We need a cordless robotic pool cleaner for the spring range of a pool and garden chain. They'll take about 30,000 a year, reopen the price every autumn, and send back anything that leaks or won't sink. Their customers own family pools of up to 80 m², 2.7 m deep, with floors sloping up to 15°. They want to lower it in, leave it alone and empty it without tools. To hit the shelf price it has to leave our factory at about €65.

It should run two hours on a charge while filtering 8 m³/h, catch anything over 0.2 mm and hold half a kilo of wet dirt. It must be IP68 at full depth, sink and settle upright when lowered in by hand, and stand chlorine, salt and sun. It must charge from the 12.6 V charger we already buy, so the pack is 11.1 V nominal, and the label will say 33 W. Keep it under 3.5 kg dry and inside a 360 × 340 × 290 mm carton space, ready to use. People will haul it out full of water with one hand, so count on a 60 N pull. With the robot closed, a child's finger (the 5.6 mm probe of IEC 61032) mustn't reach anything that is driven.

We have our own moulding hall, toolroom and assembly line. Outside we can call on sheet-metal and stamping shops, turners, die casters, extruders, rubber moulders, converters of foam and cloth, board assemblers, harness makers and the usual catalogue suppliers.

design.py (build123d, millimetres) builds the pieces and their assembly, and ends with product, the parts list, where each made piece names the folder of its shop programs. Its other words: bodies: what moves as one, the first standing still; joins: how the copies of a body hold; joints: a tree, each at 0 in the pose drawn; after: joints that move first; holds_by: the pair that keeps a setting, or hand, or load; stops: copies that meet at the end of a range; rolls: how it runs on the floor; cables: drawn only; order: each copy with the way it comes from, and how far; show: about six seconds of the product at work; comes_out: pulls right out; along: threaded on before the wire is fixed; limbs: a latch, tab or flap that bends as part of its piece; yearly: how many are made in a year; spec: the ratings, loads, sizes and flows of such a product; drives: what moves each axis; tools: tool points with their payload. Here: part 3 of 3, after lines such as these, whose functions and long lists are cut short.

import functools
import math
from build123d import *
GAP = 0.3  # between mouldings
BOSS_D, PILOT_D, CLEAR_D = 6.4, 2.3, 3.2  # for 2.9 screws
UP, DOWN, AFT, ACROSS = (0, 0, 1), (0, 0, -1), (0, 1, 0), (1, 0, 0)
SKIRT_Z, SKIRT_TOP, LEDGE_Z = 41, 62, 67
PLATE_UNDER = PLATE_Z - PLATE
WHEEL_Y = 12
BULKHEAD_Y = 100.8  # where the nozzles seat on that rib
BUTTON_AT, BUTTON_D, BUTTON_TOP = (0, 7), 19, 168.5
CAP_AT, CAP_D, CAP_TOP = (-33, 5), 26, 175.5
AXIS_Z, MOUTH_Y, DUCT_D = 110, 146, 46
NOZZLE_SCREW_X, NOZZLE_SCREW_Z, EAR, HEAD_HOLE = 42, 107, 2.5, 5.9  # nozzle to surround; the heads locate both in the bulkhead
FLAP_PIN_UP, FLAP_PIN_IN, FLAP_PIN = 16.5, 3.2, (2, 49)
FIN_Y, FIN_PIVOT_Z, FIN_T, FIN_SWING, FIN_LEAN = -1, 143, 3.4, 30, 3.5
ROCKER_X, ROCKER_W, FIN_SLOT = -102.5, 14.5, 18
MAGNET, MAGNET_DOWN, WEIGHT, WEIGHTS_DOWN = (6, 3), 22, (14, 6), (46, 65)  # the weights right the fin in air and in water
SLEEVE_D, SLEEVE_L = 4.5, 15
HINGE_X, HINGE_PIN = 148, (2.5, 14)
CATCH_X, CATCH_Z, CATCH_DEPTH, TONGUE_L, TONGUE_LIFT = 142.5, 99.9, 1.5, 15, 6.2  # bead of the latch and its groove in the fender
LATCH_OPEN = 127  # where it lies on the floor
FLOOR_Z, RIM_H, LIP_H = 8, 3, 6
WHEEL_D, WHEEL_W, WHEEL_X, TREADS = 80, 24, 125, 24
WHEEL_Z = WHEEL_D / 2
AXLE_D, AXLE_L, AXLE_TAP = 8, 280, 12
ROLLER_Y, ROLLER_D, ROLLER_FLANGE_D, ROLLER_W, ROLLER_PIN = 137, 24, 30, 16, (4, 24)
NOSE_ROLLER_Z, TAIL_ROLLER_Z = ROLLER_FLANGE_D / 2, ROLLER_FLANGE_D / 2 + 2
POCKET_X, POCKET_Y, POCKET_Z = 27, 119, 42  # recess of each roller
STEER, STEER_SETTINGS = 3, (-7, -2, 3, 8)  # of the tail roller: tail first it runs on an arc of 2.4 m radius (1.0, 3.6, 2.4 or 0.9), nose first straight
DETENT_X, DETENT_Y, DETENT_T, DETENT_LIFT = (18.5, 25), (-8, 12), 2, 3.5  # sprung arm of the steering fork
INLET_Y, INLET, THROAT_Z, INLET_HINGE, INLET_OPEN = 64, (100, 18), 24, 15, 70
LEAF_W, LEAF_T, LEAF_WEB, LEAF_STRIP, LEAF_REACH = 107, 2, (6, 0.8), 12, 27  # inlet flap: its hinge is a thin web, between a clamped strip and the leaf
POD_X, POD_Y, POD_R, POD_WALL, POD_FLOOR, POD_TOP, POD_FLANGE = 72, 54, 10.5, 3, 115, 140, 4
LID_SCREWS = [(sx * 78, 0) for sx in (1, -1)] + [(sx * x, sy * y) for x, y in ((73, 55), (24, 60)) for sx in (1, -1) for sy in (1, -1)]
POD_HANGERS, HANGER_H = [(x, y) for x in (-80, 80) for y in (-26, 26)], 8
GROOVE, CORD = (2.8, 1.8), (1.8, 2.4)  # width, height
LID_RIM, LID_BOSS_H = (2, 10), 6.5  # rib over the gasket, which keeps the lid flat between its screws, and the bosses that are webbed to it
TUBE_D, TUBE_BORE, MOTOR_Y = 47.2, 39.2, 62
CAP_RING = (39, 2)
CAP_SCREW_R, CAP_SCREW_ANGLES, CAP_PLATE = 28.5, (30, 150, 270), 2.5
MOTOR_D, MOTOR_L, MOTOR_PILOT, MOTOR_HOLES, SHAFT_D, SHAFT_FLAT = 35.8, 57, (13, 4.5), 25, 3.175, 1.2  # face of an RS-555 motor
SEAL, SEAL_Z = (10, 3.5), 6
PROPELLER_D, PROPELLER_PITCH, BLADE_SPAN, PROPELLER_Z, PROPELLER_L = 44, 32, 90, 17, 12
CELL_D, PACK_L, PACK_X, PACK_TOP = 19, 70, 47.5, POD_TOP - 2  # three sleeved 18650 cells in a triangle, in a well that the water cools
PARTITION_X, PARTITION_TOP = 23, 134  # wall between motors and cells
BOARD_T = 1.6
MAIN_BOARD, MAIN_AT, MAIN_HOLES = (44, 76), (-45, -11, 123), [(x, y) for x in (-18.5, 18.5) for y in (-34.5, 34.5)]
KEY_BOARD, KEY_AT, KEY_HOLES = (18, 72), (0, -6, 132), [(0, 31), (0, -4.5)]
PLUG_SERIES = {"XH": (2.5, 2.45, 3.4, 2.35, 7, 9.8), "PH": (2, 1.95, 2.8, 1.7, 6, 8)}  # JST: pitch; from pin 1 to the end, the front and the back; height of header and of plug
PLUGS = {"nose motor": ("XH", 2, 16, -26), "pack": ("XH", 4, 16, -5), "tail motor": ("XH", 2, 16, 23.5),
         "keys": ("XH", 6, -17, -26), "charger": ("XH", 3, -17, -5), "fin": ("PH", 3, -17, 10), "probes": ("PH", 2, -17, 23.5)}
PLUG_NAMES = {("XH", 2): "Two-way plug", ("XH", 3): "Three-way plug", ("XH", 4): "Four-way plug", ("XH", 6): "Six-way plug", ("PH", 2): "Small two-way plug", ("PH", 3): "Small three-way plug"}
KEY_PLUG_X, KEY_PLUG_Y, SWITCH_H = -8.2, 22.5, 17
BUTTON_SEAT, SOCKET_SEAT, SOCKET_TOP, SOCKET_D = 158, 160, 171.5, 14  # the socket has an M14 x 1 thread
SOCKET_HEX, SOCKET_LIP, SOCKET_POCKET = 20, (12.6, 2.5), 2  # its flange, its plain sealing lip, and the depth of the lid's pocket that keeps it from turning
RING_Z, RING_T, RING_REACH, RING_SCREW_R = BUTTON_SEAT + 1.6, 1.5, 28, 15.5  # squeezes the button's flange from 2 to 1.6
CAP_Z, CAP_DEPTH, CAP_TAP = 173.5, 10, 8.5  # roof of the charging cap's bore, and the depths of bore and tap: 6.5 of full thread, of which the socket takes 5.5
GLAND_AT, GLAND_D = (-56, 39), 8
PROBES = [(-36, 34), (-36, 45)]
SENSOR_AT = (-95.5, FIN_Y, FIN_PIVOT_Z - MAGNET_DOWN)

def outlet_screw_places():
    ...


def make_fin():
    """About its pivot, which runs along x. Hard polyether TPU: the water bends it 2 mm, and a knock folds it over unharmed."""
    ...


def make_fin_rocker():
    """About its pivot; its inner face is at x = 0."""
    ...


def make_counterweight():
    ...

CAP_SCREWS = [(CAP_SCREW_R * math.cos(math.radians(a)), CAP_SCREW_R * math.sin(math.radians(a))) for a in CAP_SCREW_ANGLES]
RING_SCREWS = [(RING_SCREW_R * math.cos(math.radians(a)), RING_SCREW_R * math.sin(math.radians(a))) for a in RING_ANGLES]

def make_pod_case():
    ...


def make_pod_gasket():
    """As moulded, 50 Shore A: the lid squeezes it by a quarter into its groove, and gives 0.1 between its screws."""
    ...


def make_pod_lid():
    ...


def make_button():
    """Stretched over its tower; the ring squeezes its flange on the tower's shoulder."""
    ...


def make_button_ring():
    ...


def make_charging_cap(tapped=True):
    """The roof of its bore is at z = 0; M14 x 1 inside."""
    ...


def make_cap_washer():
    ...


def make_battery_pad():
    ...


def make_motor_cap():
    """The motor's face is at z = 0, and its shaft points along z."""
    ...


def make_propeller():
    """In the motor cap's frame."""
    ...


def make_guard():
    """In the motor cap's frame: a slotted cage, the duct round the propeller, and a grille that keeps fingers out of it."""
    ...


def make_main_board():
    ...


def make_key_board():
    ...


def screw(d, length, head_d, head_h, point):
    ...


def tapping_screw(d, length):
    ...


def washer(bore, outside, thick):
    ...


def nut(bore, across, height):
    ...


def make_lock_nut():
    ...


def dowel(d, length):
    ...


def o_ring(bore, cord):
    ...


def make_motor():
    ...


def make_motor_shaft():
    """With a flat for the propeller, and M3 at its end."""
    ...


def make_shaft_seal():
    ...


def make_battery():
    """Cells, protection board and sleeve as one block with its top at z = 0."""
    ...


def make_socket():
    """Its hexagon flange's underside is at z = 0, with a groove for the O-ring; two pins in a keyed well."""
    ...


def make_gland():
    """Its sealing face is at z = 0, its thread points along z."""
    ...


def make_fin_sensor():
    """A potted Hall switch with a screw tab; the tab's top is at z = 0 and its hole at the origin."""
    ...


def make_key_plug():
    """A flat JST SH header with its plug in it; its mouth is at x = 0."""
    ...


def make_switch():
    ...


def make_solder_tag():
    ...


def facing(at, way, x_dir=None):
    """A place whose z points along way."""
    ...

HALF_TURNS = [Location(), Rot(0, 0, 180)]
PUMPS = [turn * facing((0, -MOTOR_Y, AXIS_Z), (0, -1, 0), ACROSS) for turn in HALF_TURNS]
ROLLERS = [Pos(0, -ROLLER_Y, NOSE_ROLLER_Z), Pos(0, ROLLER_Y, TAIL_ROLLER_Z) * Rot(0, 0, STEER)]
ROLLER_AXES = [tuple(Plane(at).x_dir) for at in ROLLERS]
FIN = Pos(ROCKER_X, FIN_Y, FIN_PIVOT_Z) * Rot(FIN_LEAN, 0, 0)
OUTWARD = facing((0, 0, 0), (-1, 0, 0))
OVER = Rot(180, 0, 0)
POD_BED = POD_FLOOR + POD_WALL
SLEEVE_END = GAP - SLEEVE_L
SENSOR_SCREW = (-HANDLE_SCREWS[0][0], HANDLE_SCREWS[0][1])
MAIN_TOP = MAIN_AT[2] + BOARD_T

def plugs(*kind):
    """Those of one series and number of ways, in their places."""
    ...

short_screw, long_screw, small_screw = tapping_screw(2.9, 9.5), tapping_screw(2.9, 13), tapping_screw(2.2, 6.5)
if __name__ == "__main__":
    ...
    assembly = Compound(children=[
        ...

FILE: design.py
        *[turn * facing((x, -BULKHEAD_Y, NOZZLE_SCREW_Z), AFT) * short_screw for turn in HALF_TURNS for x in (-NOZZLE_SCREW_X, NOZZLE_SCREW_X)],  # Nozzle screw
        *[Pos(*at) * OVER * short_screw for at in outlet_screw_places()],  # Outlet screw
        FIN * make_fin(),  # Fin-1
        FIN * make_fin_rocker(),  # Fin rocker-1
        FIN * Pos(0, 0, -MAGNET_DOWN) * OUTWARD * dowel(*MAGNET),  # Magnet-1
        *[FIN * Pos(0, 0, -down) * OUTWARD * make_counterweight() for down in WEIGHTS_DOWN],  # Counterweight
        FIN * Pos(GAP, 0, 0) * OUTWARD * washer(CLEAR_D, SLEEVE_D, SLEEVE_L),  # Fin sleeve-1
        FIN * Pos(SLEEVE_END, 0, 0) * OUTWARD * washer(3.2, 7, 0.5),  # Fin washer-1
        FIN * Pos(SLEEVE_END - 0.5, 0, 0) * OUTWARD * tapping_screw(2.9, 22),  # Fin screw-1
        Pos(*SENSOR_SCREW, PLATE_UNDER) * make_fin_sensor(),  # Fin sensor-1
        Pos(*SENSOR_SCREW, PLATE_UNDER - 2.5) * OVER * long_screw,  # Sensor screw-1
        Location() * make_pod_case(),  # Pod case-1
        Pos(0, 0, POD_TOP - GROOVE[1]) * make_pod_gasket(),  # Pod gasket-1
        Location() * make_pod_lid(),  # Pod lid-1
        *[Pos(x, y, POD_TOP + LID_BOSS_H) * long_screw for x, y in LID_SCREWS],  # Lid screw
        *[Pos(x, y, PLATE_UNDER - POD_WALL) * OVER * long_screw for x, y in POD_HANGERS],  # Pod screw
        *[at * make_motor() for at in PUMPS],  # Motor
        *[at * make_motor_shaft() for at in PUMPS],  # Motor shaft
        *[at * make_motor_cap() for at in PUMPS],  # Motor cap
        *[at * Pos(0, 0, SEAL_Z + k * SEAL[1]) * make_shaft_seal() for at in PUMPS for k in range(2)],  # Shaft seal
        *[at * Pos(0, 0, -1.5) * o_ring(*CAP_RING) for at in PUMPS],  # Cap O-ring
        *[at * Pos(side * MOTOR_HOLES / 2, 0, CAP_PLATE) * screw(3, 6, 5.6, 2.4, 0.4) for at in PUMPS for side in (-1, 1)],  # Motor screw
        *[at * make_propeller() for at in PUMPS],  # Propeller
        *[at * Pos(0, 0, PROPELLER_Z + PROPELLER_L) * make_lock_nut() for at in PUMPS],  # Propeller nut
        *[at * make_guard() for at in PUMPS],  # Guard
        *[at * Pos(x, y, CAP_PLATE + 2) * long_screw for at in PUMPS for x, y in CAP_SCREWS],  # Guard screw
        Pos(PACK_X, 0, PACK_TOP) * make_battery(),  # Battery-1
        Pos(PACK_X, 0, PACK_TOP) * make_battery_pad(),  # Battery pad-1
        Pos(*MAIN_AT) * make_main_board(),  # Main board-1
        *plugs("XH", 2),  # Two-way plug
        *plugs("XH", 3),  # Three-way plug
        *plugs("XH", 4),  # Four-way plug
        *plugs("XH", 6),  # Six-way plug
        *plugs("PH", 2),  # Small two-way plug
        *plugs("PH", 3),  # Small three-way plug
        *[Pos(MAIN_AT[0] + x, MAIN_AT[1] + y, MAIN_TOP) * small_screw for x, y in MAIN_HOLES],  # Main board screw
        Pos(*KEY_AT) * make_key_board(),  # Key board-1
        Pos(*BUTTON_AT, KEY_AT[2] + BOARD_T) * make_switch(),  # Switch-1
        Pos(*KEY_AT) * Pos(KEY_PLUG_X, KEY_PLUG_Y, BOARD_T) * make_key_plug(),  # Key plug-1
        *[Pos(*KEY_AT) * Pos(x, y) * OVER * small_screw for x, y in KEY_HOLES],  # Key board screw
        Pos(*BUTTON_AT, BUTTON_SEAT) * make_button(),  # Button-1
        Pos(*BUTTON_AT, RING_Z) * make_button_ring(),  # Button ring-1
        *[Pos(*BUTTON_AT, RING_Z) * Pos(x, y, RING_T) * small_screw for x, y in RING_SCREWS],  # Ring screw
        Pos(*CAP_AT, SOCKET_SEAT) * make_socket(),  # Charging socket-1
        Pos(*CAP_AT, SOCKET_SEAT + 0.55) * o_ring(SOCKET_D, 1.5),  # Socket O-ring-1
        Pos(*CAP_AT, SOCKET_SEAT - 2) * OVER * nut(SOCKET_D, 17, 2.5),  # Socket nut-1
        Pos(*CAP_AT, CAP_Z) * make_charging_cap(),  # Charging cap-1
        Pos(*CAP_AT, CAP_Z) * make_cap_washer(),  # Cap washer-1
        Pos(*GLAND_AT, POD_FLOOR) * make_gland(),  # Gland-1
        Pos(*GLAND_AT, POD_BED) * nut(GLAND_D, 11, 3),  # Gland nut-1
        *[Pos(*at, POD_FLOOR) * OVER * screw(3, 8, 5.6, 2.4, 0.4) for at in PROBES],  # Water probe
        *[Pos(*at, POD_BED) * make_solder_tag() for at in PROBES],  # Probe tag
        *[Pos(*at, POD_BED + 0.5) * make_lock_nut() for at in PROBES],  # Probe nut
    ])


# ======== product

def made(folder, material, finish, **more):
    return {"folder": folder, "material": material, "finish": finish, **more}


def stainless(name):
    return {"bought": name, "material": "stainless steel 316", "finish": "stainless steel"}


def unit(name, material, finish, grams, *threads):
    return {"bought": name, "material": material, "finish": finish, "grams": grams, **({"threads": list(threads)} if threads else {})}


def thread(male, d, pitch, start, end, x=0):
    return {"male": male, "d": d, "pitch": pitch, "from": [x, 0, start], "to": [x, 0, end]}


def copies(name, *numbers):
    return [f"{name}-{k}" for k in numbers]


def every(name, count):
    return copies(name, *range(1, count + 1))


def hinge(name, on, at, axis, **more):
    return {"name": name, "type": "hinge", "on": on, "moves": name, "at": list(at), "axis": list(axis), **more}


def put(what, way=None, travel=30, **more):
    return {"put": [what] if isinstance(what, str) else what, **({"from": list(way), "travel": travel} if way else {}), **more}


def group(name, *steps):
    return {"group": name, "steps": list(steps)}


NAVY, GREY, BLACK = "#1b2547 plastic", "#c4c4c6 plastic", "#131315 plastic"
MOTOR = "brushed DC motor RS-555, 12 V 33 W, 4800 rpm, long shaft with flat and M3"
ENDS = [("nose", 1, -1), ("tail", 2, 1)]  # name, number of its copies, way along y
FLANKS = [("right", 1, 1), ("left", 2, -1)]

PIECES = {
    "Chassis": made("chassis", "ABS", BLACK),
    "Axle": made("axle", "stainless steel 316", "stainless steel"),
    "Wheel": made("wheel", "PP", BLACK),
    "Hub cap": made("hub_cap", "PP", "#27386e plastic"),
    "Fork": made("fork", "ASA", BLACK),
    "Steering fork": made("steering_fork", "ASA", BLACK),
    "Roller": made("roller", "PP", BLACK),
    **{f"{use} pin": made(f"{use.lower()}_pin", "stainless steel 316", "stainless steel") for use in ("Roller", "Latch", "Flap")},
    "Inlet flap": made("inlet_flap", "TPE", "grey rubber"),
    "Flap keeper": made("flap_keeper", "ABS", BLACK),
    "Drain screen": made("drain_screen", "fabric", "white fabric"),
    "Drain flap": made("drain_flap", "silicone", "black rubber"),
    "Ballast": made("ballast", "stainless steel 316", "stainless steel"),
    "Latch": made("latch", "ASA", GREY),
    "Filter frame": made("filter_frame", "PP", "white plastic"),
    "Mesh": made("mesh", "fabric", "white fabric"),
    "Foam filter": made("foam", "foam", "blue foam"),
    "Foam grid": made("foam_grid", "ABS", "white plastic"),
    "Shell": made("shell", "ASA", NAVY),
    "Deck": made("deck", "ASA", NAVY),
    "Deck trim": made("deck_trim", "ASA", GREY),
    "Light guide": made("light_guide", "PC", "#4a5266 plastic"),
    "Handle": made("handle", "ASA", NAVY),
    "Handle strip": made("handle_strip", "ASA", NAVY),
    "Float": made("float", "foam", "white foam"),
    "Nose surround": made("nose_surround", "ASA", BLACK),
    "Nose trim": made("nose_trim", "ASA", GREY),
    "Tail surround": made("tail_surround", "ASA", NAVY),
    "Tail trim": made("tail_trim", "ASA", GREY),
    "Nozzle": made("nozzle", "ASA", BLACK),
    "Outlet flap": made("outlet_flap", "ASA", "#202022 plastic"),
    "Fin": made("fin", "TPU", "#858d90 plastic"),
    "Fin rocker": made("fin_rocker", "ASA", BLACK),
    "Counterweight": made("counterweight", "stainless steel 316", "stainless steel"),
    "Pod case": made("pod_case", "PBT-GF30", "#d8d8d0 plastic"),
    "Pod gasket": made("pod_gasket", "silicone", "red rubber"),
    "Pod lid": made("pod_lid", "PC", "clear"),
    "Motor cap": made("motor_cap", "PBT-GF30", "#d8d8d0 plastic"),
    "Propeller": made("propeller", "PP-GF30", BLACK),
    "Guard": made("guard", "PC", "clear"),
    "Battery pad": made("battery_pad", "foam", "black foam"),
    "Main board": made("main_board", "FR4", "green"),
    "Key board": made("key_board", "FR4", "green"),
    "Button": made("button", "silicone", "#2c3040 rubber"),
    "Button ring": made("button_ring", "stainless steel 316", "stainless steel"),
    "Charging cap": made("charging_cap", "ASA", BLACK, threads=[thread(False, SOCKET_D, 1, -CAP_DEPTH, CAP_TAP - CAP_DEPTH)]),
    "Cap washer": made("cap_washer", "silicone", "black rubber"),
    "Motor": unit(MOTOR, "steel", "zinc steel", 213, *[thread(False, 3, 0.5, 0, -3.5, side * MOTOR_HOLES / 2) for side in (-1, 1)]),
    "Motor shaft": unit(MOTOR, "stainless steel 316", "stainless steel", 2.4, thread(True, 3, 0.5, PROPELLER_Z + PROPELLER_L - 0.5, PROPELLER_Z + PROPELLER_L + 5)),
    "Shaft seal": unit("rotary shaft seal 3.175 x 10 x 3.5, greased", "rubber FKM", "black rubber", 0.5),
    "Battery": unit("lithium-ion pack 3 x 18650 in a triangle, 11.1 V 3500 mAh, with protection board and thermistor", "lithium-ion cells", "blue plastic", 150),
    "Charging socket": unit("sealed two-pin charging socket M14 x 1, hexagon flange 20, 12.6 V 3 A", "PA6", BLACK, 4, thread(True, SOCKET_D, 1, -7, 0), thread(True, SOCKET_D, 1, 2.4, SOCKET_TOP - SOCKET_SEAT - SOCKET_LIP[1])),
    "Socket nut": unit("thin panel nut M14x1, hexagon 17, 2.5 thick, brass", "brass", "nickel", 2.3, thread(False, SOCKET_D, 1, 0, 2.5)),
    "Gland": unit("cable gland M8 x 1.25, cable 2 to 4 mm, nylon, IP68, with its sealing ring", "PA6", BLACK, 1.5, thread(True, GLAND_D, 1.25, 0, 7)),
    "Gland nut": unit("locknut M8 x 1.25 of the cable gland, nylon", "PA6", BLACK, 0.3, thread(False, GLAND_D, 1.25, 0, 3)),
    "Fin sensor": unit("potted micropower Hall switch 5 V, IP68, with screw tab and lead", "PA6", BLACK, 3),
    "Switch": unit("tactile switch 6 x 6 x 17, through-hole, 5.1 N", "PA6", BLACK, 0.4),  # 2.7 m of water press it with 1.6 N at most
    "Two-way plug": unit("JST XH header and plug, 2 ways, 3 A", "PA6", "white plastic", 0.4),
    "Three-way plug": unit("JST XH header and plug, 3 ways, 3 A", "PA6", "white plastic", 0.5),
    "Four-way plug": unit("JST XH header and plug, 4 ways, 3 A", "PA6", "white plastic", 0.7),
    "Six-way plug": unit("JST XH header and plug, 6 ways, 3 A", "PA6", "white plastic", 1),
    "Small two-way plug": unit("JST PH header and plug, 2 ways, 2 A", "PA6", "white plastic", 0.2),
    "Small three-way plug": unit("JST PH header and plug, 3 ways, 2 A", "PA6", "white plastic", 0.3),
    "Key plug": unit("JST SH header and plug, 6 ways, 1 A", "PA6", "white plastic", 0.2),
    "Probe tag": unit("ring lug M3, tinned", "brass, tinned", "tinned", 0.1),
    "Brush": unit("strip brush 120 x 14, 16 high, soft 0.15 nylon bristles", "PA6", BLACK, 6),
    "Fin sleeve": unit("spacer sleeve 4.5 x 3.2 x 15, stainless", "stainless steel 316", "stainless steel", 0.9),
    "Wheel washer": unit("large washer ISO7093 M4, 12 x 1, stainless", "stainless steel 316", "stainless steel", 0.8),
    **{f"{use} washer": unit("large washer ISO7093 M3.5, 11 x 0.8, stainless", "stainless steel 316", "stainless steel", 0.5) for use in ("Kingpin", "Drain")},
    "Magnet": {"bought": "MAGNET 6x3"},  # epoxy-coated, and covered by its glue
    "Cap O-ring": {"bought": "ORING 39x2", "material": "rubber EPDM"},
    "Socket O-ring": {"bought": "ORING 14x1.5", "material": "rubber EPDM"},
    "Fin washer": stainless("ISO7089 M3"),
    "Wheel screw": stainless("ISO7045 M4x10"),  # set with thread locker
    "Motor screw": unit("self-sealing pan head screw M3x6, stainless, O-ring under the head, locking patch", "stainless steel 316", "stainless steel", 0.6, thread(True, 3, 0.5, -6, 0)),
    "Water probe": unit("self-sealing pan head screw M3x8, stainless, O-ring under the head", "stainless steel 316", "stainless steel", 0.7, thread(True, 3, 0.5, -8, 0)),
    "Probe nut": stainless("ISO10511 M3"),
    "Propeller nut": stainless("ISO10511 M3"),
    "Ballast screw": stainless("TAPPING 2.9x16"),
    "Fin screw": stainless("TAPPING 2.9x22"),
    **{f"{use} screw": stainless("TAPPING 2.9x9.5") for use in ("Fork", "Kingpin", "Keeper", "Drain", "Brush", "Deck", "Cover", "Nozzle", "Outlet")},
    **{f"{use} screw": stainless("TAPPING 2.9x13") for use in ("Sensor", "Pod", "Guard", "Lid")},
    **{f"{use} screw": stainless("TAPPING 2.2x6.5") for use in ("Main board", "Key board", "Ring")},
}

BOARD_PLUGS = {name: sum(place[:2] == kind for place in PLUGS.values()) for kind, name in PLUG_NAMES.items()}

UPPER = {"Shell": 1, "Deck": 1, "Deck trim": 1, "Light guide": 1, "Handle": 1, "Handle strip": 1, "Deck screw": 4, "Cover screw": 9, "Float": 4, "Nose surround": 1, "Nose trim": 1, "Tail surround": 1,
         "Tail trim": 1, "Nozzle": 2, "Flap pin": 2, "Nozzle screw": 4, "Outlet screw": 4, "Fin sleeve": 1, "Fin washer": 1, "Fin screw": 1, "Fin sensor": 1, "Sensor screw": 1, "Pod case": 1, "Pod gasket": 1, "Pod lid": 1,
         "Lid screw": 10, "Pod screw": 4, "Motor": 2, "Motor cap": 2, "Shaft seal": 4, "Cap O-ring": 2, "Motor screw": 4, "Guard": 2, "Guard screw": 6, "Battery": 1, "Battery pad": 1,
         "Main board": 1, **BOARD_PLUGS, "Main board screw": 4, "Key board": 1, "Switch": 1, "Key plug": 1, "Key board screw": 2, "Button": 1, "Button ring": 1, "Ring screw": 3,
         "Charging socket": 1,
         "Socket O-ring": 1, "Socket nut": 1, "Gland": 1, "Gland nut": 1, "Water probe": 2, "Probe tag": 2, "Probe nut": 2}
ALL_PLUGS = [copy for name, count in BOARD_PLUGS.items() for copy in every(name, count)]
FORKS = ["Fork-1", "Steering fork-1"]


def pump_steps(end, k, way):
    out, back = (0, way, 0), (0, -way, 0)
    return [group(f"{end} pump", put(f"Motor cap-{k}"), put(f"Shaft seal-{2 * k - 1}", out), put(f"Shaft seal-{2 * k}", out), put(f"Cap O-ring-{k}", back),
                  put([f"Motor-{k}", f"Motor shaft-{k}"], back, 50), put(copies("Motor screw", 2 * k - 1, 2 * k), out),
                  put(f"Propeller-{k}", out), put(f"Propeller nut-{k}", out)),
            put(f"@{end} pump", out, 70), put(f"Guard-{k}", out, 50), put(copies("Guard screw", 3 * k - 2, 3 * k - 1, 3 * k), out, 50)]


def outlet_steps(end, k, way):
    out, name = (0, way, 0), end.capitalize()
    return [group(f"{end} nozzle", put(f"Nozzle-{k}"), put(f"Outlet flap-{k}", out), put(f"Flap pin-{k}", ACROSS, 70),
                  put(f"{name} surround-1", out, 80), put(copies("Nozzle screw", 2 * k - 1, 2 * k), (0, -way, 0), 150)),
            put(f"@{end} nozzle", out, 80), put(copies("Outlet screw", 2 * k - 1, 2 * k), DOWN, 150), put(f"{name} trim-1", out, 60)]


def roller_steps(end, k):
    return [group(f"{end} fork", put(FORKS[k - 1]), put(f"Roller-{k}", DOWN), put(f"Roller pin-{k}", ROLLER_AXES[k - 1])), put(f"@{end} fork", DOWN, 50)]


def wheel_steps(k, way):
    return [put(f"{name}-{k}", (way, 0, 0), 40) for name in ("Wheel", "Wheel washer", "Wheel screw", "Hub cap")]


POD_STEPS = [
    put("Pod case-1"), put("Gland-1", DOWN), put("Gland nut-1", UP),
    put(every("Water probe", 2), DOWN), put(every("Probe tag", 2), UP), put(every("Probe nut", 2), UP),
    *[step for end in ENDS for step in pump_steps(*end)],
    group("main board", put("Main board-1"), put(ALL_PLUGS, UP)), put("@main board", UP), put(every("Main board screw", 4), UP),
    put("Battery-1", UP), put("Battery pad-1", UP), put("Pod gasket-1", UP),
    group("lid", put("Pod lid-1"), put("Socket O-ring-1", UP), put("Charging socket-1", UP), put("Socket nut-1", DOWN), put("Button-1", UP), put("Button ring-1", UP), put(every("Ring screw", 3), UP),
          group("key board", put("Key board-1"), put(["Switch-1", "Key plug-1"], UP)), put("@key board", DOWN), put(every("Key board screw", 2), DOWN)),
    put("@lid", UP), put(every("Lid screw", 10), UP)]

UPPER_STEPS = [
    put("Shell-1"),
    group("deck", put("Deck-1"), put("Light guide-1", DOWN)), put("@deck", UP), put("Deck trim-1", UP),
    group("handle", put("Handle-1"), put("Handle strip-1", DOWN)), put("@handle", UP),
    put(every("Deck screw", 4) + every("Cover screw", 9), DOWN, 110),
    *[step for end in ENDS for step in outlet_steps(*end)],
    group("fin", put("Fin rocker-1"), put(["Magnet-1", *every("Counterweight", 2)], ACROSS), put("Fin-1", ACROSS)), put("@fin", UP, 100, turn={"at": [ROCKER_X, FIN_Y, FIN_PIVOT_Z], "axis": list(ACROSS), "angle": -FIN_LEAN}),
    *[put(f"Fin {name}-1", (-1, 0, 0)) for name in ("sleeve", "washer", "screw")],
    group("pod", *POD_STEPS), put("@pod", DOWN, 130), put(every("Pod screw", 4), DOWN, 110),
    put("Fin sensor-1", DOWN, 110), put("Sensor screw-1", DOWN, 110),  # it comes hanging from the pod by its lead
    put(every("Float", 4), DOWN, 110)]


def lead(colour, *way, d=1.3):
    """A wire in the upper body, through (point, direction) in turn."""
    return {"d": d, "finish": f"{colour} plastic", "through": [["upper body", [round(v, 2) for v in at], [round(v, 3) for v in Vector(heading).normalized()]] for at, heading in way]}


def out_of_plug(use, pin_number, heading, bend=4.2):
    """Up from one way of a plug on the main board, and over toward heading."""
    series, ways, x, y = PLUGS[use]
    pitch, *_, height = PLUG_SERIES[series]
    top = Vector(MAIN_AT[0] + x, MAIN_AT[1] + y + pitch * pin_number, MAIN_TOP + height)
    return [(top, UP), (top + (Vector(heading).normalized() + Vector(UP)) * bend, heading)]


def motor_leads(end, way, *ahead):
    """To both terminals in the gap between the motors."""
    y = way * 3
    heading = (0.4, 0.9, 0) if way < 0 else (0.85, -0.5, 0)
    near = [((-13, y, AXIS_Z + 17), (0.2, 0, -1)), ((-11.8, y, AXIS_Z + 1.8), DOWN)]
    far = [((-14, y, AXIS_Z + 20), (0.7, -0.2 * way, -0.7)), ((1, y, AXIS_Z + 13), (1, 0, -0.2)), ((11.8, y, AXIS_Z + 1.8), DOWN)]
    return [lead(colour, *out_of_plug(f"{end} motor", k, heading), *ahead, *rest) for k, (colour, rest) in enumerate(zip(("red", "black"), (near, far)[::way]))]


def pack_lead(colour, k):
    """Under the key board, which comes down with the lid, and over the partition"""
    y, edge, low = 2 * k - 21, KEY_BOARD[0] / 2, KEY_AT[2] - 1.5
    level = [((x, y, z), ACROSS) for x, z in ((-edge - 4, low), (edge, low), (PARTITION_X + 1, PARTITION_TOP + 3))]
    return lead(colour, *out_of_plug("pack", k, ACROSS), *level, ((PACK_X - 16.2, y, PACK_TOP - 2.8), (0.87, 0, -0.5)))


def key_lead(k):
    """Pin 1 to pin 1: the two plugs count opposite ways, so the six wires make half a turn between them"""
    y, off = KEY_AT[1] + KEY_PLUG_Y, 2.5 - k
    on_edge, flat = ((-42, -10, POD_TOP - 5 - 1.4 * off), (0.65, 0.75, 0)), ((-22, y - 3.5 + 1.5 * off, POD_TOP - 3.5), (0.8, 0.6, -0.05))
    return lead("grey", *out_of_plug("keys", k, (1, 0.6, 0), 3), on_edge, flat, ((KEY_PLUG_X - 2, y + off, KEY_AT[2] + 3.1), ACROSS), d=0.8)


CABLES = [
    *motor_leads("nose", -1, ((-19, -14, POD_TOP - 2), (0.4, 0.9, -0.1))), *motor_leads("tail", 1),
    *[pack_lead(colour, k) for k, colour in enumerate(("red", "white", "white", "black"))],
    *[lead(colour, *out_of_plug("charger", 2 * k, (1, 0.65, 0)), ((CAP_AT[0] - 12 + 4 * k, CAP_AT[1] - 6 + 2 * k, POD_TOP - 1.8), (1, 0.6, 0)), ((CAP_AT[0] - 2 + 4 * k, CAP_AT[1], SOCKET_SEAT - 11), UP)) for k, colour in enumerate(("red", "black"))],
    *[lead("blue", *out_of_plug("probes", k, (1, 0.7, 0)), ((x - 3, y - 5, POD_TOP - 4), (1, 0.6, -0.4)), ((x + 7, y, POD_BED + 0.5), DOWN)) for k, (x, y) in enumerate(PROBES)],
    *[key_lead(k) for k in range(6)],
    *[lead(colour, *out_of_plug("fin", k, (0.4, 1, 0), 3.6), ((GLAND_AT[0] - 0.9 + 0.9 * k, GLAND_AT[1] - 10, POD_TOP - 3), AFT), ((GLAND_AT[0] - 0.9 + 0.9 * k, GLAND_AT[1], POD_FLOOR + 7), DOWN), d=0.9) for k, colour in enumerate(("red", "yellow", "black"))],
    lead("black", ((*GLAND_AT, POD_FLOOR + 7), DOWN), ((*GLAND_AT, POD_FLOOR - 14), DOWN), ((-74, 20, POD_FLOOR - 27), (-1, -1, 0)), ((*SENSOR_AT[:2], POD_FLOOR - 8), UP), ((*SENSOR_AT[:2], SENSOR_AT[2] - 4), UP), d=3),
]

FIN_RANGE = [-FIN_SWING - FIN_LEAN, FIN_SWING - FIN_LEAN]
STEER_RANGE = [STEER_SETTINGS[0] - STEER, STEER_SETTINGS[-1] - STEER]
LATCHES_OPEN = {"right tongue": TONGUE_LIFT, "left tongue": TONGUE_LIFT, "right latch": 60, "left latch": 60}

product = {
    "name": "Cordless robotic pool cleaner",
    "yearly": 30000,
    "pieces": PIECES,
    "bodies": {
        "chassis": ["Chassis-1"],
        "upper body": [copy for name, count in UPPER.items() for copy in every(name, count)],
        "fin": ["Fin-1", "Fin rocker-1", "Magnet-1", *every("Counterweight", 2)],
        "charging cap": ["Charging cap-1", "Cap washer-1"],
        **{f"{end} propeller": [f"Motor shaft-{k}", f"Propeller-{k}", f"Propeller nut-{k}"] for end, k, way in ENDS},
        **{f"{end} flap": [f"Outlet flap-{k}"] for end, k, way in ENDS},
        **{f"{end} roller": [f"Roller-{k}"] for end, k, way in ENDS},
        "steering": ["Steering fork-1", "Roller pin-2", "Kingpin washer-1", "Kingpin screw-1"],
        **{f"{side} wheel": [f"Wheel-{k}", f"Hub cap-{k}"] for side, k, way in FLANKS},
        **{f"{side} latch": [f"Latch-{k}", *copies("Latch pin", 2 * k - 1, 2 * k)] for side, k, way in FLANKS},
    },
    "joins": [
        ["Mesh-1", "Filter frame-1", "overmould"], ["Filter frame-1", "Chassis-1", "rests"], ["Foam filter-1", "Filter frame-1", "rests"],
        ["Foam grid-1", "Filter frame-1", "snap"], ["Drain screen-1", "Chassis-1", "glue"],
        ["Handle strip-1", "Handle-1", "weld"],  # ultrasonic, along both edges
        ["Light guide-1", "Deck-1", "glue"], ["Battery pad-1", "Battery-1", "glue"], ["Nose trim-1", "Nose surround-1", "snap"], ["Tail trim-1", "Tail surround-1", "snap"],
        ["Switch-1", "Key board-1", "solder"], ["Key plug-1", "Key board-1", "solder"], ["Cap washer-1", "Charging cap-1", "press"],
        *[[name, "Main board-1", "solder"] for name in ALL_PLUGS],
        ["Fin-1", "Fin rocker-1", "press"],
        *[[name, "Fin rocker-1", "glue"] for name in ("Magnet-1", *every("Counterweight", 2))],
        *[[name, "Shell-1", "press"] for name in every("Float", 4)],
        *[[f"Hub cap-{k}", f"Wheel-{k}", "snap"] for k in (1, 2)],
        *[[f"Roller pin-{k}", FORKS[k - 1], "press"] for k in (1, 2)],  # this pin, and those of flaps and latches, hold by their knurls
        *[[f"Flap pin-{k}", f"Nozzle-{k}", "press"] for k in (1, 2)],
        *[[f"Latch pin-{k}", f"Latch-{(k + 1) // 2}", "press"] for k in (1, 2, 3, 4)],
        *[[f"Shaft seal-{k}", f"Motor cap-{(k + 1) // 2}", "press"] for k in (1, 2, 3, 4)],
    ],
    # the button gives by 1.5 mm as its silicone flexes, and has no joint here
    "joints": [
        {"name": "lift", "type": "slide", "on": "chassis", "moves": "upper body", "at": [0, 0, SKIRT_Z], "axis": list(UP), "range": [0, 60], "comes_out": True, "holds_by": "hand", "after": LATCHES_OPEN},
        *[hinge(f"{end} propeller", "upper body", (0, way * MOTOR_Y, AXIS_Z), (0, -way, 0)) for end, k, way in ENDS],
        *[hinge(f"{end} flap", "upper body", (0, way * (MOUTH_Y - FLAP_PIN_IN), AXIS_Z + FLAP_PIN_UP), (way, 0, 0), range=[0, 75], holds_by="load") for end, k, way in ENDS],
        hinge("fin", "upper body", (ROCKER_X, FIN_Y, FIN_PIVOT_Z), ACROSS, range=FIN_RANGE, holds_by="load"),
        *[hinge(f"{side} wheel", "chassis", (way * WHEEL_X, WHEEL_Y, WHEEL_Z), ACROSS) for side, k, way in FLANKS],
        # set by hand to suit the pool; the tooth's flank bends the detent's arm, which is named here as a move of its own
        hinge("steering", "chassis", (0, ROLLER_Y, POCKET_Z), UP, range=STEER_RANGE, holds_by=["Steering fork-1", "Chassis-1"], after={"detent": DETENT_LIFT}),
        *[hinge(f"{end} roller", on, ROLLERS[k - 1].position, ROLLER_AXES[k - 1]) for (end, k, way), on in zip(ENDS, ("chassis", "steering"))],
        # a pull of about 11 N at the top opens a latch: the ramp of its bead lifts the tongue, which is named here as a move of its own
        *[hinge(f"{side} latch", "chassis", (way * HINGE_X, WHEEL_Y, SKIRT_Z), (0, way, 0), range=[0, LATCH_OPEN], holds_by=[f"Latch-{k}", "Shell-1"], after={f"{side} tongue": TONGUE_LIFT}) for side, k, way in FLANKS],
        {"name": "charging cap", "type": "screw", "on": "upper body", "moves": "charging cap", "at": [*CAP_AT, SOCKET_TOP], "axis": list(UP), "pitch": 1, "range": [0, 2700], "comes_out": True},
    ],
    "limbs": [{"name": f"{side} tongue", "of": f"Latch-{k}", "box": [[130, -TONGUE_L, CATCH_Z - 6], [CATCH_X + 3, 6.5, CATCH_Z + 8]], "at": [way * CATCH_X, WHEEL_Y - way * TONGUE_L, CATCH_Z + 1], "axis": [way, 0, 0], "range": [0, TONGUE_LIFT]} for side, k, way in FLANKS]
    + [{"name": f"{end} inlet", "of": f"Inlet flap-{3 - k}", "box": [[-LEAF_W, -LEAF_REACH - 1, -1], [LEAF_W, 0, LEAF_T + 1]], "at": [0, way * (INLET_Y + INLET_HINGE), THROAT_Z + LEAF_WEB[1] / 2], "axis": [-way, 0, 0], "range": [0, INLET_OPEN]} for end, k, way in ENDS]
    + [{"name": "detent", "of": "Steering fork-1", "box": [[DETENT_X[0] - 1, DETENT_Y[0], 0], [DETENT_X[1] + 1, DETENT_Y[1] + 1, POCKET_Z]],
        "at": list((ROLLERS[1] * Pos(DETENT_X[0], DETENT_Y[0], POCKET_Z - TAIL_ROLLER_Z - DETENT_T / 2)).position), "axis": [-v for v in ROLLER_AXES[1]], "range": [0, DETENT_LIFT]}],
    "stops": [{"joint": "fin", "at": end, "between": ["Fin rocker-1", "Shell-1"]} for end in FIN_RANGE]
    + [{"joint": "steering", "at": end, "between": ["Steering fork-1", "Chassis-1"]} for end in STEER_RANGE]
    + [{"joint": f"{end} inlet", "at": INLET_OPEN, "between": [f"{end} inlet", f"Flap keeper-{3 - k}"]} for end, k, way in ENDS],
    "drives": [{"joint": f"{end} propeller", "by": [f"Motor-{k}", f"Motor shaft-{k}"], "rated": 0.03, "peak": 0.07, "speed": 3500 * 6} for end, k, way in ENDS],
    "tools": [{"on": "Chassis-1", "at": [0, 0, 30], "payload_kg": 0.5}],  # wet dirt in the tray, an estimate
    # No wheel is driven: the jet of the running propeller pushes the robot, with about 2.9 N. In water it weighs 4.5 N, with its payload 7.5; a slope of 15 degrees takes 2.2 N.
    "rolls": {"along": [0, -1, 0], "wheels": [[f"{side} wheel", f"Wheel-{k}"] for side, k, way in FLANKS] + [["nose roller", "Roller-1"]]},
    # Rails: VBAT, 11.1 V and 3 A at most, from the protected pack through the slow 3 A fuse; VMOT, from VBAT through the switch Q3 and a 2 A resettable fuse;
    # CHG, 12.6 V 1.1 A, from the socket through the switch Q5 and Q6, which the controller closes only between 0 and 45 C; +5V, 50 mA, from the regulator;
    # SENSORS, 5 V 5 mA, from a pin of the controller. Asleep, all but +5V are off, and about 5 uA are drawn.
    # Nose and tail motor: MOSFETs Q1 and Q2 with freewheel diodes and a common shunt, one at a time; two AWG 22 wires each from J3 and J4. No brake, no encoder.
    # Pack and its thermistor: J1. Socket: J2. Water probes: J5, to an analogue input. Fin sensor: J6, three cores through the gland, to a digital input.
    # Button and four lamps: J7, six wires to the key board, pin 1 to pin 1. The button starts and stops it; a stop, dry probes or a plugged charger open Q1, Q2 and Q3.
    # The controller limits the current to 3 A by the shunt; its program is not part of this design.
    "cables": CABLES,  # without the 80 mm of slack in which the lid is laid beside the pod
    "order": [
        put("Chassis-1"), put(every("Inlet flap", 2), UP, 50), put(every("Flap keeper", 2), UP, 50), put(every("Keeper screw", 4), UP, 50), put("Drain screen-1", UP, 50),
        put(every("Ballast", 2), UP, 50), put(every("Ballast screw", 4), UP, 50),
        put(["Drain flap-1", "Brush-1"], DOWN), put(every("Drain washer", 2), DOWN), put(every("Drain screw", 2) + every("Brush screw", 2), DOWN),
        *[step for end, k, way in ENDS for step in roller_steps(end, k)], put(every("Fork screw", 2), DOWN, 50), put("Kingpin washer-1", UP), put("Kingpin screw-1", UP),
        put("Axle-1", ACROSS, AXLE_L), *[step for side, k, way in FLANKS for step in wheel_steps(k, way)],
        group("filter", put("Mesh-1"), put("Filter frame-1", UP)), put("@filter", UP),  # the frame is moulded round the mesh
        put("Foam filter-1", UP), put("Foam grid-1", UP),
        group("upper body", *UPPER_STEPS), put("@upper body", UP, 70),
        *[put(f"Latch-{k}", path=[[way, 0, CATCH_DEPTH], [way * 30, 0, 0]]) for side, k, way in FLANKS],
        put(copies("Latch pin", 1, 4), (0, -1, 0)), put(copies("Latch pin", 2, 3), AFT),
        group("cap", put("Charging cap-1"), put("Cap washer-1", DOWN)), put("@cap", UP),
    ],
    "show": [
        {"move": {"detent": DETENT_LIFT}, "seconds": 0.1},
        {"move": {"steering": STEER_RANGE[1]}, "seconds": 0.3},
        {"move": {"detent": 0}, "seconds": 0.1},
        {"move": {"tail propeller": 540, "tail flap": 70, "nose inlet": 60, "tail inlet": 60, "fin": FIN_RANGE[0], "roll": 30}, "seconds": 0.7},
        {"move": {"tail propeller": 2520, "roll": 260}, "seconds": 1.6, "steady": True},
        {"move": {"tail flap": 0, "nose inlet": 0, "tail inlet": 0, "fin": 0}, "seconds": 0.7},
        {"move": {"nose propeller": 540, "nose flap": 70, "nose inlet": 60, "tail inlet": 60, "fin": FIN_RANGE[1], "roll": 230}, "seconds": 0.7},
        {"move": {"nose propeller": 2520, "roll": 0, "tail roller": -880}, "seconds": 1.6, "steady": True},
        {"move": {"nose flap": 0, "nose inlet": 0, "tail inlet": 0, "fin": 0}, "seconds": 0.7},
    ],
    "spec": {"grams": 3500, "volts": 11.1, "watts": 33, "ip": 68, "run_hours": 2,
             "loads": [{"on": "Handle-1", "newtons": 60, "way": [0, 1, 0.4], "at": [0, 165, 155]}, {"in": "Pod case-1", "bar": 0.27}],  # lifted out with water in it; 2.7 m deep
             "flows": [{"of": "water", "bar": 0.03, "in": [0, way * INLET_Y, FLOOR_Z + 4], "out": [0, way * (MOUTH_Y - 1), AXIS_Z - 10], "open": {f"{end} inlet": INLET_OPEN, f"{end} flap": 75}} for end, k, way in ENDS]},
}
